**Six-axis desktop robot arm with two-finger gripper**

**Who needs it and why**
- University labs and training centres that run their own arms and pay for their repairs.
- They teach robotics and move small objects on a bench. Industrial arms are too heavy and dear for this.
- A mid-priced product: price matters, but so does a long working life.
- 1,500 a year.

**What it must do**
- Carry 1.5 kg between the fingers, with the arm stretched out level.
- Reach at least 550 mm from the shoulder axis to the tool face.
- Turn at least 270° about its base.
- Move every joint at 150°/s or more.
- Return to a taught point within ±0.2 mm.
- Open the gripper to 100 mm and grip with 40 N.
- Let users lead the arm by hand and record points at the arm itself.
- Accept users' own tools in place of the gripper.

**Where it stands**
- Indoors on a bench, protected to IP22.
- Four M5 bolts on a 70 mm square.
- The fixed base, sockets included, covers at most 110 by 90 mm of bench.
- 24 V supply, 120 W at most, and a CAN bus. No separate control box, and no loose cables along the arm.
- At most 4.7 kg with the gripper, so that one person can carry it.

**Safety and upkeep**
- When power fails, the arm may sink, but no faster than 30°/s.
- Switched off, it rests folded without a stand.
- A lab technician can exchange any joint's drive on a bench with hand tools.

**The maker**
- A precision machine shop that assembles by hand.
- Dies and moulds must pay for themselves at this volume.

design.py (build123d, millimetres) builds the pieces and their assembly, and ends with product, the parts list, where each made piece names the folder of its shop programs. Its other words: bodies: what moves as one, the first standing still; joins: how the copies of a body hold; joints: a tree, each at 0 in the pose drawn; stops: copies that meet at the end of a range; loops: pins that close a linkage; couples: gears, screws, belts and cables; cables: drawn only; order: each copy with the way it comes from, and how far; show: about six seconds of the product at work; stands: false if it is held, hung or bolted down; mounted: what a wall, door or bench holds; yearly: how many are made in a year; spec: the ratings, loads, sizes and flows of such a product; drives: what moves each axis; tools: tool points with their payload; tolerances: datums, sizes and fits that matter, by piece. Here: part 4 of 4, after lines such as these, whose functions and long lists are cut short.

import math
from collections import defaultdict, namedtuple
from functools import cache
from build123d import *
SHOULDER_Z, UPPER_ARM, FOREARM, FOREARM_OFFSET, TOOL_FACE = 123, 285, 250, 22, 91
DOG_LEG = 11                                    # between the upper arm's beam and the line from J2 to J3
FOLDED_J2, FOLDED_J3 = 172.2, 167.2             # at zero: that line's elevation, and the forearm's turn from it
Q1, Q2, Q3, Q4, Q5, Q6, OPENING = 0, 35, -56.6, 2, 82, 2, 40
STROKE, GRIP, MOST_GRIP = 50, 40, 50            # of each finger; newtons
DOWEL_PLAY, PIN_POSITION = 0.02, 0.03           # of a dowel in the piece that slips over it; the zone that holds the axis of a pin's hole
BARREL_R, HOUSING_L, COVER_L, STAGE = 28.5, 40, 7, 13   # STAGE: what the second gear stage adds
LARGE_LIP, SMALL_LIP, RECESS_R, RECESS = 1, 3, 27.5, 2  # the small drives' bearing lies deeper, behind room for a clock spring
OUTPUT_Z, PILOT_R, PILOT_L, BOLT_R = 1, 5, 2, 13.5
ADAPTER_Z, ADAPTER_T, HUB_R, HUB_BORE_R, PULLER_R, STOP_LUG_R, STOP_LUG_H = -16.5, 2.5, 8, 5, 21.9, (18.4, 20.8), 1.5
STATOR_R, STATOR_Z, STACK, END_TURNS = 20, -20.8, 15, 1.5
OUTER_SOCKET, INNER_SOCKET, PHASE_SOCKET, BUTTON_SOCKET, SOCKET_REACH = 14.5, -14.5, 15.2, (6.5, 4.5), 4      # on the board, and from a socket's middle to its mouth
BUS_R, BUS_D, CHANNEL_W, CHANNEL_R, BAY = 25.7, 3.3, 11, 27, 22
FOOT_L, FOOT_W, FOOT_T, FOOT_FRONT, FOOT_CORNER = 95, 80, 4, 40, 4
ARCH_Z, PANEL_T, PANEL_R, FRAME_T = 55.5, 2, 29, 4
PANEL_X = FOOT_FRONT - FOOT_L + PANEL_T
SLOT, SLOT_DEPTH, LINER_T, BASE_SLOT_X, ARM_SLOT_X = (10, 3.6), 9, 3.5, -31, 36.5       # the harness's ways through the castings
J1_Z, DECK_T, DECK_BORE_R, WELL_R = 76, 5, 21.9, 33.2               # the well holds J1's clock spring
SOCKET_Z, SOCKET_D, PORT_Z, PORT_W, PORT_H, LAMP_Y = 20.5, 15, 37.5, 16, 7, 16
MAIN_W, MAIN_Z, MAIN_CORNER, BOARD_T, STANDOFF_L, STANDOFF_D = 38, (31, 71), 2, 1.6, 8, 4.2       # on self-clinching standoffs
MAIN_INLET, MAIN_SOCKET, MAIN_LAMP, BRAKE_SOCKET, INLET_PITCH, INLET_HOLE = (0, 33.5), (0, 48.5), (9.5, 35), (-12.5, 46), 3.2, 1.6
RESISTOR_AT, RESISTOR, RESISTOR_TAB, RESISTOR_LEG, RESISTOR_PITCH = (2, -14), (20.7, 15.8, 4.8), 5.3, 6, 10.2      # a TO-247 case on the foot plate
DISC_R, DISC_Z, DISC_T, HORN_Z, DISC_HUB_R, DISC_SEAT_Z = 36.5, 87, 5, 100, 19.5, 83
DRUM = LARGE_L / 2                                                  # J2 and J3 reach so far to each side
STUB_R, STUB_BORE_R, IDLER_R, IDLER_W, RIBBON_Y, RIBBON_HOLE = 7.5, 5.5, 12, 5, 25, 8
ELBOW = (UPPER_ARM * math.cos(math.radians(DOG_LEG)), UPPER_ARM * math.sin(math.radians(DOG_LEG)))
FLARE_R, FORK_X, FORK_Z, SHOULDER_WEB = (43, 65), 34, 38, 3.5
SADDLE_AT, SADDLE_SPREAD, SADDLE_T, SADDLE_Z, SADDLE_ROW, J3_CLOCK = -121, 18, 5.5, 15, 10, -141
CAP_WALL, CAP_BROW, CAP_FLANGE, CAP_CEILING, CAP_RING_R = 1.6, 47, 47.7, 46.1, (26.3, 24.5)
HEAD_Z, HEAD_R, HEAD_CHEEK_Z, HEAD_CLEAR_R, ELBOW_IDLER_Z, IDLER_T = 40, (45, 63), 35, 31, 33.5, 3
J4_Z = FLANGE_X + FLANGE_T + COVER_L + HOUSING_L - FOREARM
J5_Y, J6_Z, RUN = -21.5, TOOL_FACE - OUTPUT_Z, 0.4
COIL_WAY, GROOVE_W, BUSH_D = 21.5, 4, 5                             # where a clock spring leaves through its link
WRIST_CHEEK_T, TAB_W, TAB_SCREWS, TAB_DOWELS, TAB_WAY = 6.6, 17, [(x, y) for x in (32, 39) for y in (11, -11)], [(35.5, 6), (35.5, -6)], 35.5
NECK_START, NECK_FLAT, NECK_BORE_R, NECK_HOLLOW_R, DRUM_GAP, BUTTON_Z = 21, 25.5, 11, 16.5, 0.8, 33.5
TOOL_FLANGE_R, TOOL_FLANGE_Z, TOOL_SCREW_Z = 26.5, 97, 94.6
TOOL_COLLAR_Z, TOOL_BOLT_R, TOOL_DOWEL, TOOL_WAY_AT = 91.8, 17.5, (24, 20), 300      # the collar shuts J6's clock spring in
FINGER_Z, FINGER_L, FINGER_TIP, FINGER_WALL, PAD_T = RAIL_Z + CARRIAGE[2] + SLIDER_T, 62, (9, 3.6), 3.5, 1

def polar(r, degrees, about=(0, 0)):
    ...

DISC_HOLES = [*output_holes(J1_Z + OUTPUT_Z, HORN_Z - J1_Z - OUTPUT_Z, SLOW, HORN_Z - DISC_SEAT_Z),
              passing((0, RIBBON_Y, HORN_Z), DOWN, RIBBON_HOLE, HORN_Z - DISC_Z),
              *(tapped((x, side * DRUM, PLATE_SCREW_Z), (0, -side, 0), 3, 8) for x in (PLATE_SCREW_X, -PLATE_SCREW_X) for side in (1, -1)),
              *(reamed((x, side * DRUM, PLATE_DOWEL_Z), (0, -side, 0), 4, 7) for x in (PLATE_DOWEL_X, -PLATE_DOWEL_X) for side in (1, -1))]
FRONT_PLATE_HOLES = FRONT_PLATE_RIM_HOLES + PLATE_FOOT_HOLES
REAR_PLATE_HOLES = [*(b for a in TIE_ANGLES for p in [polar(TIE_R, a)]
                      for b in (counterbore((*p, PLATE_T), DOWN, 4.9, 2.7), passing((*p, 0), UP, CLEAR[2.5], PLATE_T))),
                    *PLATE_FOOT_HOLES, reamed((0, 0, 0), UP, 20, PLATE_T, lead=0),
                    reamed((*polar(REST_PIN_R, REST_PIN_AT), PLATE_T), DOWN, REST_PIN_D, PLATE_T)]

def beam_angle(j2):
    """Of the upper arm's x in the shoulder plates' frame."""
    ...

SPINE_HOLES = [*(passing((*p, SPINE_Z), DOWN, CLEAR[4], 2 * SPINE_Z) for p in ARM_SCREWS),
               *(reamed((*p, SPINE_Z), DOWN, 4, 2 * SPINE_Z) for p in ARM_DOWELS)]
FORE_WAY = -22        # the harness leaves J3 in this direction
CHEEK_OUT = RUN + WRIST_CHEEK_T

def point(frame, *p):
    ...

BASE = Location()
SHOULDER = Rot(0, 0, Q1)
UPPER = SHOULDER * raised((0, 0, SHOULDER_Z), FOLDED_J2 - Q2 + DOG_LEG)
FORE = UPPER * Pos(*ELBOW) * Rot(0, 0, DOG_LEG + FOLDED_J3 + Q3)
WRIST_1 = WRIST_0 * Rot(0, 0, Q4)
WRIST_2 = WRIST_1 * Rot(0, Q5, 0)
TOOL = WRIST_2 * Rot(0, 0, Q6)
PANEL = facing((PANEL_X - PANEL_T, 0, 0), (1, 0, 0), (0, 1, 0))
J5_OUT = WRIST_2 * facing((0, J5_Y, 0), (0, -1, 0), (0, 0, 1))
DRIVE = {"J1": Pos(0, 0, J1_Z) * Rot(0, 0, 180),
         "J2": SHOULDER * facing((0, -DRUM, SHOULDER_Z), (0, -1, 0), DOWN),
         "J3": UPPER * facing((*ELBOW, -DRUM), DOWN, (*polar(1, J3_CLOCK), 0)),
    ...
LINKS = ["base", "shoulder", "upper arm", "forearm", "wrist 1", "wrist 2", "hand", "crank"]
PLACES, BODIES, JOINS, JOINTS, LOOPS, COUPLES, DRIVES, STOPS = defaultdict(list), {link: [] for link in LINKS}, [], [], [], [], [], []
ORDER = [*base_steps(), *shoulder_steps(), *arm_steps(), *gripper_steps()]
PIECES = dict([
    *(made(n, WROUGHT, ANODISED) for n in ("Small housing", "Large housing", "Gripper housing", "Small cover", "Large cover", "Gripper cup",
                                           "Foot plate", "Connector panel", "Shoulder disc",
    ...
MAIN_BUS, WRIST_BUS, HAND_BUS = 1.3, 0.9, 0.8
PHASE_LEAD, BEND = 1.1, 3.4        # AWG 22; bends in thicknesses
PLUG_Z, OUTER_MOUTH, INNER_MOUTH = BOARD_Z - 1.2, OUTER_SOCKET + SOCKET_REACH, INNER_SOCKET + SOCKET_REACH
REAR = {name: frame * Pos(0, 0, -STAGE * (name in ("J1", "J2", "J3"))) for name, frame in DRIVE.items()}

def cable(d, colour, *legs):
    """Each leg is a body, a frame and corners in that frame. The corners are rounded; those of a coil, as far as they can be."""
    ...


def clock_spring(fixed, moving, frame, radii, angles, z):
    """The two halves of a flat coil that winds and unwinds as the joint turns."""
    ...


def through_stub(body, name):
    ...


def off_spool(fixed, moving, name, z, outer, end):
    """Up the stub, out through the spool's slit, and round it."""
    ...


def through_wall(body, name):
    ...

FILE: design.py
def inlet_leads():
    board, loop = PANEL_T + STANDOFF_L + BOARD_T, 20
    leads = [cable(MAIN_BUS, colour,
                   ("base", PANEL, [(x / 2, SOCKET_Z + y, 14), (x / 2, SOCKET_Z + y, loop), (x, MAIN_INLET[1], loop), (x, MAIN_INLET[1], board)]))
             for k, (colour, y) in enumerate((("red", 1.5), ("black", -1.5), ("yellow", -1.5), ("blue", 1.5))) for x in [INLET_PITCH * (k - 1.5)]]
    return leads + [cable(0.8, colour,
                          ("base", PANEL, [(LAMP_Y + k, SOCKET_Z, 7), (LAMP_Y + k, SOCKET_Z, 16), (MAIN_LAMP[0], MAIN_LAMP[1] + k, 16),
                                           (MAIN_LAMP[0], MAIN_LAMP[1] + k, board)]))
                    for colour, k in (("green", 1.25), ("black", -1.25))]


def resistor_leads():
    (x, y), board, end = BRAKE_SOCKET, PANEL_T + STANDOFF_L + BOARD_T + 1, RESISTOR_AT[0] + RESISTOR_TAB - RESISTOR[0] - RESISTOR_LEG
    return [cable(PHASE_LEAD, "white", ("base", PANEL, [(x - SOCKET_REACH, y + k, board), (x - 8.3, y + k, board), (x - 8.3, y + k, board + 9 + k)]),
                  ("base", BASE, [(end - 12, leg, z), (end, leg, z)]))
            for k in (1, -1) for leg, z in [(RESISTOR_AT[1] + k * RESISTOR_PITCH / 2, FOOT_T + RESISTOR[2] / 2)]]


def phase_leads(name, body):
    """Bonded flat on the adapter and along the housing's channel, clear of the rotor; round the board's edge to the socket on its back."""
    flat, channel = ADAPTER_Z - ADAPTER_T - PHASE_LEAD / 2 - 0.05, CHANNEL_R - 1.1
    return [cable(PHASE_LEAD, colour,
                  (body, REAR[name], [(x, STATOR_R - 1, flat), (x, channel, flat), (x, channel, PLUG_Z), (2 * x, PHASE_SOCKET + SOCKET_REACH, PLUG_Z)]))
            for colour, x in (("red", -1.2), ("yellow", 0), ("blue", 1.2))]


COIL_Z, WELL_Z, BOARD_X = (OUTPUT_Z - RECESS) / 2, (J1_Z + DECK_T + DISC_Z) / 2, PANEL_X + STANDOFF_L + BOARD_T + 1
SHOULDER_COIL_Z, ELBOW_COIL_Z, WINDOW_Z = (FORK_Z + SHOULDER_WEB + CAP_CEILING) / 2, HEAD_Z + 1.6, STAGE + HOUSING_L + 3 - DRUM
# Rails. 24 V, 6.3 A fuse, 5 A at most (120 W): power socket > four leads > main board > the bus. 3.3 V, 0.2 A: each board's own step-down converter.
# Braking: at 27.5 V the main board's chopper switches the brake resistor (92 W) across the bus, by two leads and a plug,
# with a freewheel diode across it. Lowering the load gives 75 W at most.
# The bus is a flat cable of 24 V, ground, CAN high and CAN low, with a keyed plug at each end: main board > J1 > J2 > J3 > J4 > J5 > J6 > gripper, whose
#   spare socket takes the 120 ohm end plug. It winds in a clock spring at each of the six joints, and a stop ends each turn before the coil is tight.
#   Both ends of a coil are bonded into the hole, bush or slit that they pass, and silicone closes a window round its cable. The gripper's lead has a service loop.
# Motors: three leads and a plug from each stator to the DRV8316 bridge (8 A) on its driver board; 5.9 A rated and 8 A peak at J1 to J3, 3.4 and 5.5 A at the others.
#   Both encoders of a drive sit on that board. Its controller works out the winding's heat from the current, and the arm is lowered before 120 C.
# Teach button and its light: two leads each to J6's board. Status lamp: two leads to the main board.
# The robot has no brakes, fan or stop button. A stop on the bus, or a falling supply, makes every bridge short its motor: the loaded arm sinks at about 20 degrees a second.
CABLES = [
    *inlet_leads(),
    cable(MAIN_BUS, "black", ("base", BASE, [(BOARD_X, 0, MAIN_SOCKET[1] - SOCKET_REACH), (BOARD_X + 0.5, 0, 41), (-34, 0, 34)]),
          ("base", REAR["J1"], [(34, 0, PLUG_Z + 1.4), (OUTER_MOUTH, 0, PLUG_Z)])),
    cable(MAIN_BUS, "black", through_stub("base", "J1"),
          ("base", BASE, [(1, 0, 9), (-29, 14, 9), (-29, 14, 48), (BASE_SLOT_X, 1, 66), (BASE_SLOT_X, 1, WELL_Z)]),
          *clock_spring("base", "shoulder", SHOULDER, (30.5, 23), (205, 1500), WELL_Z), ("shoulder", SHOULDER, [(0, RIBBON_Y + 0.5, WELL_Z)]),
          ("shoulder", REAR["J2"], [(OUTER_MOUTH, 0, PLUG_Z)])),
    cable(MAIN_BUS, "black", *off_spool("shoulder", "upper arm", "J2", SHOULDER_COIL_Z, 21, beam_angle(Q2) + 1025),
          ("upper arm", UPPER, [(26, -2, SHOULDER_COIL_Z), (ARM_SLOT_X + 0.4, -1, SHOULDER_COIL_Z), (ARM_SLOT_X + 0.4, -2, 27), (62, -7, 9), (215, -7, 9),
                                (250, 10, 17), (*polar(32.5, J3_CLOCK + 25, ELBOW), WINDOW_Z), (*polar(31, J3_CLOCK, ELBOW), WINDOW_Z)]),
          ("upper arm", REAR["J3"], [(OUTER_MOUTH, 0, PLUG_Z)])),
    cable(WRIST_BUS, "black", *off_spool("upper arm", "forearm", "J3", ELBOW_COIL_Z, 17, DOG_LEG + FOLDED_J3 + Q3 + FORE_WAY - J3_CLOCK + 685),
          ("forearm", FORE, [(*polar(17, FORE_WAY), ELBOW_COIL_Z), (*polar(30.5, FORE_WAY), 32.5), (58, -15, 9),
                             (128, 7.5 - FOREARM_OFFSET, 7), (146, -FOREARM_OFFSET, 10.1)]),
          ("forearm", REAR["J4"], [(10.1, 0, PLUG_Z - 0.6), (INNER_MOUTH, 0, PLUG_Z)])),
    cable(WRIST_BUS, "black", through_wall("forearm", "J4"), *clock_spring("forearm", "wrist 1", DRIVE["J4"], (26.4, 20.6), (25, 1415), COIL_Z),
          ("wrist 1", WRIST_1, [(0, COIL_WAY - 1, J4_Z + COIL_Z)]),
          ("wrist 1", REAR["J5"], [(28, -0.5, PLUG_Z + 0.4), (20.5, -6.8, PLUG_Z - 0.4), (8, -7.2, PLUG_Z - 0.7), (-1, 0, PLUG_Z - 0.5),
                                   (INNER_MOUTH, 0, PLUG_Z)])),
    cable(WRIST_BUS, "black", through_wall("wrist 1", "J5"), *clock_spring("wrist 1", "wrist 2", J5_OUT, (26.7, 22.9), (205 + Q5, 1410), COIL_Z),
          ("wrist 2", J5_OUT, [(COIL_WAY - 0.5, 0, COIL_Z), (COIL_WAY - 0.5, 0, CHEEK_OUT - 0.7), (TAB_WAY + 0.5, 0, CHEEK_OUT - 0.7)]),
          ("wrist 2", WRIST_2, [(0, 1, TAB_WAY + 0.5)]), ("wrist 2", REAR["J6"], [(1, 0, PLUG_Z - 0.6), (INNER_MOUTH, 0, PLUG_Z)])),
    cable(HAND_BUS, "black", through_wall("wrist 2", "J6"), *clock_spring("wrist 2", "hand", DRIVE["J6"], (26.4, 21), (25, 1265), COIL_Z),
          ("hand", TOOL, [*((*polar(r, TOOL_WAY_AT), z) for r, z in ((COIL_WAY, J6_Z + COIL_Z), (COIL_WAY, TOOL_FLANGE_Z - 0.6), (11.5, TOOL_FLANGE_Z - 0.5))),
                          *((*polar(7.5, TOOL_WAY_AT - a), TOOL_FLANGE_Z + 1.4, "coil") for a in range(30, 331, 30))]),
          ("hand", REAR["gripper"], [(2, -4.5, PLUG_Z - 0.8), (-3.5, 0, PLUG_Z), (INNER_MOUTH, 0, PLUG_Z)])),
    *(cable(0.6, colour, ("wrist 2", WRIST_2, [(13 - NECK_FLAT, k - 2.5, BUTTON_Z), (-y, k - 2.5, BUTTON_Z)]),
            ("wrist 2", REAR["J6"], [(-2.5, y, PLUG_Z), (BUTTON_SOCKET[0] - 2.3, y, PLUG_Z)]))
      for colour, k in (("white", -1.5), ("black", -0.5), ("green", 0.5), ("grey", 1.5)) for y in [BUTTON_SOCKET[1] + 1.2 * k]),
    *resistor_leads(), *(lead for name, body in zip(DRIVE, LINKS) for lead in phase_leads(name, body))]


def pin_pattern(holes):
    """Close positions for the holes whose dowels go into two pieces at once."""
    return {"features": [{"at": [round(p + 0.6 * v, 3) for p, v in zip(b.at, b.along)], "d": b.ream, "position": PIN_POSITION}
                         for b in holes if round(b.ream) == 4]}


TOLERANCES = {"Shoulder disc": pin_pattern(DISC_HOLES), "Shoulder front plate": pin_pattern(FRONT_PLATE_HOLES),
              "Shoulder rear plate": pin_pattern(REAR_PLATE_HOLES), "Elbow frame": pin_pattern(SPINE_HOLES),
              "together": [["Small carrier", "Planet retainer"], ["Mid carrier", "Planet retainer"], ["Large carrier", "Output retainer"]]}

product = {
    "name": "AgileX six-axis desktop robot arm with gripper",
    "yearly": 1500,
    "pieces": PIECES, "bodies": BODIES, "joins": JOINS, "joints": JOINTS, "loops": LOOPS, "couples": COUPLES, "drives": DRIVES, "order": ORDER,
    "stops": STOPS, "cables": CABLES, "tolerances": TOLERANCES,
    "tools": [{"on": "Rail plate-1", "at": point(TOOL, 0, 0, FINGER_Z + 0.75 * FINGER_L), "payload_kg": 1.5}],       # between the fingers
    "stands": False, "mounted": ["Foot plate-1"],
    "show": [{"move": {"J1": -50, "J2": 60, "J3": -10, "J5": -45, "gripper": 60}, "seconds": 1.5},
             {"move": {"J2": 75, "J3": -5, "J5": -50, "J6": 40}, "seconds": 0.7},
             {"move": {"gripper": -15}, "seconds": 0.5},
             {"move": {"J1": 40, "J2": 20, "J3": -25, "J4": 60, "J5": -85, "J6": -65}, "seconds": 1.4},
             {"move": {"J1": 110, "J2": 72, "J3": -8, "J4": 0, "J5": -48, "J6": 0}, "seconds": 1.3},
             {"move": {"gripper": 60}, "seconds": 0.5},
             {"move": {"J1": 0, "J2": 0, "J3": 0, "J5": 0, "gripper": 0}, "seconds": 1.4}],
    "spec": {"grams": 4700, "volts": 24, "watts": 120, "ip": 22, "mates": [["Foot plate-1", "holes 70"]],
             "work": [{"drive": "gripper", "by": "motor", "out": "left finger", "travel": STROKE, "newtons": GRIP,
                       "rated": 1000 * DRIVES[-1]["rated"]}]},
}
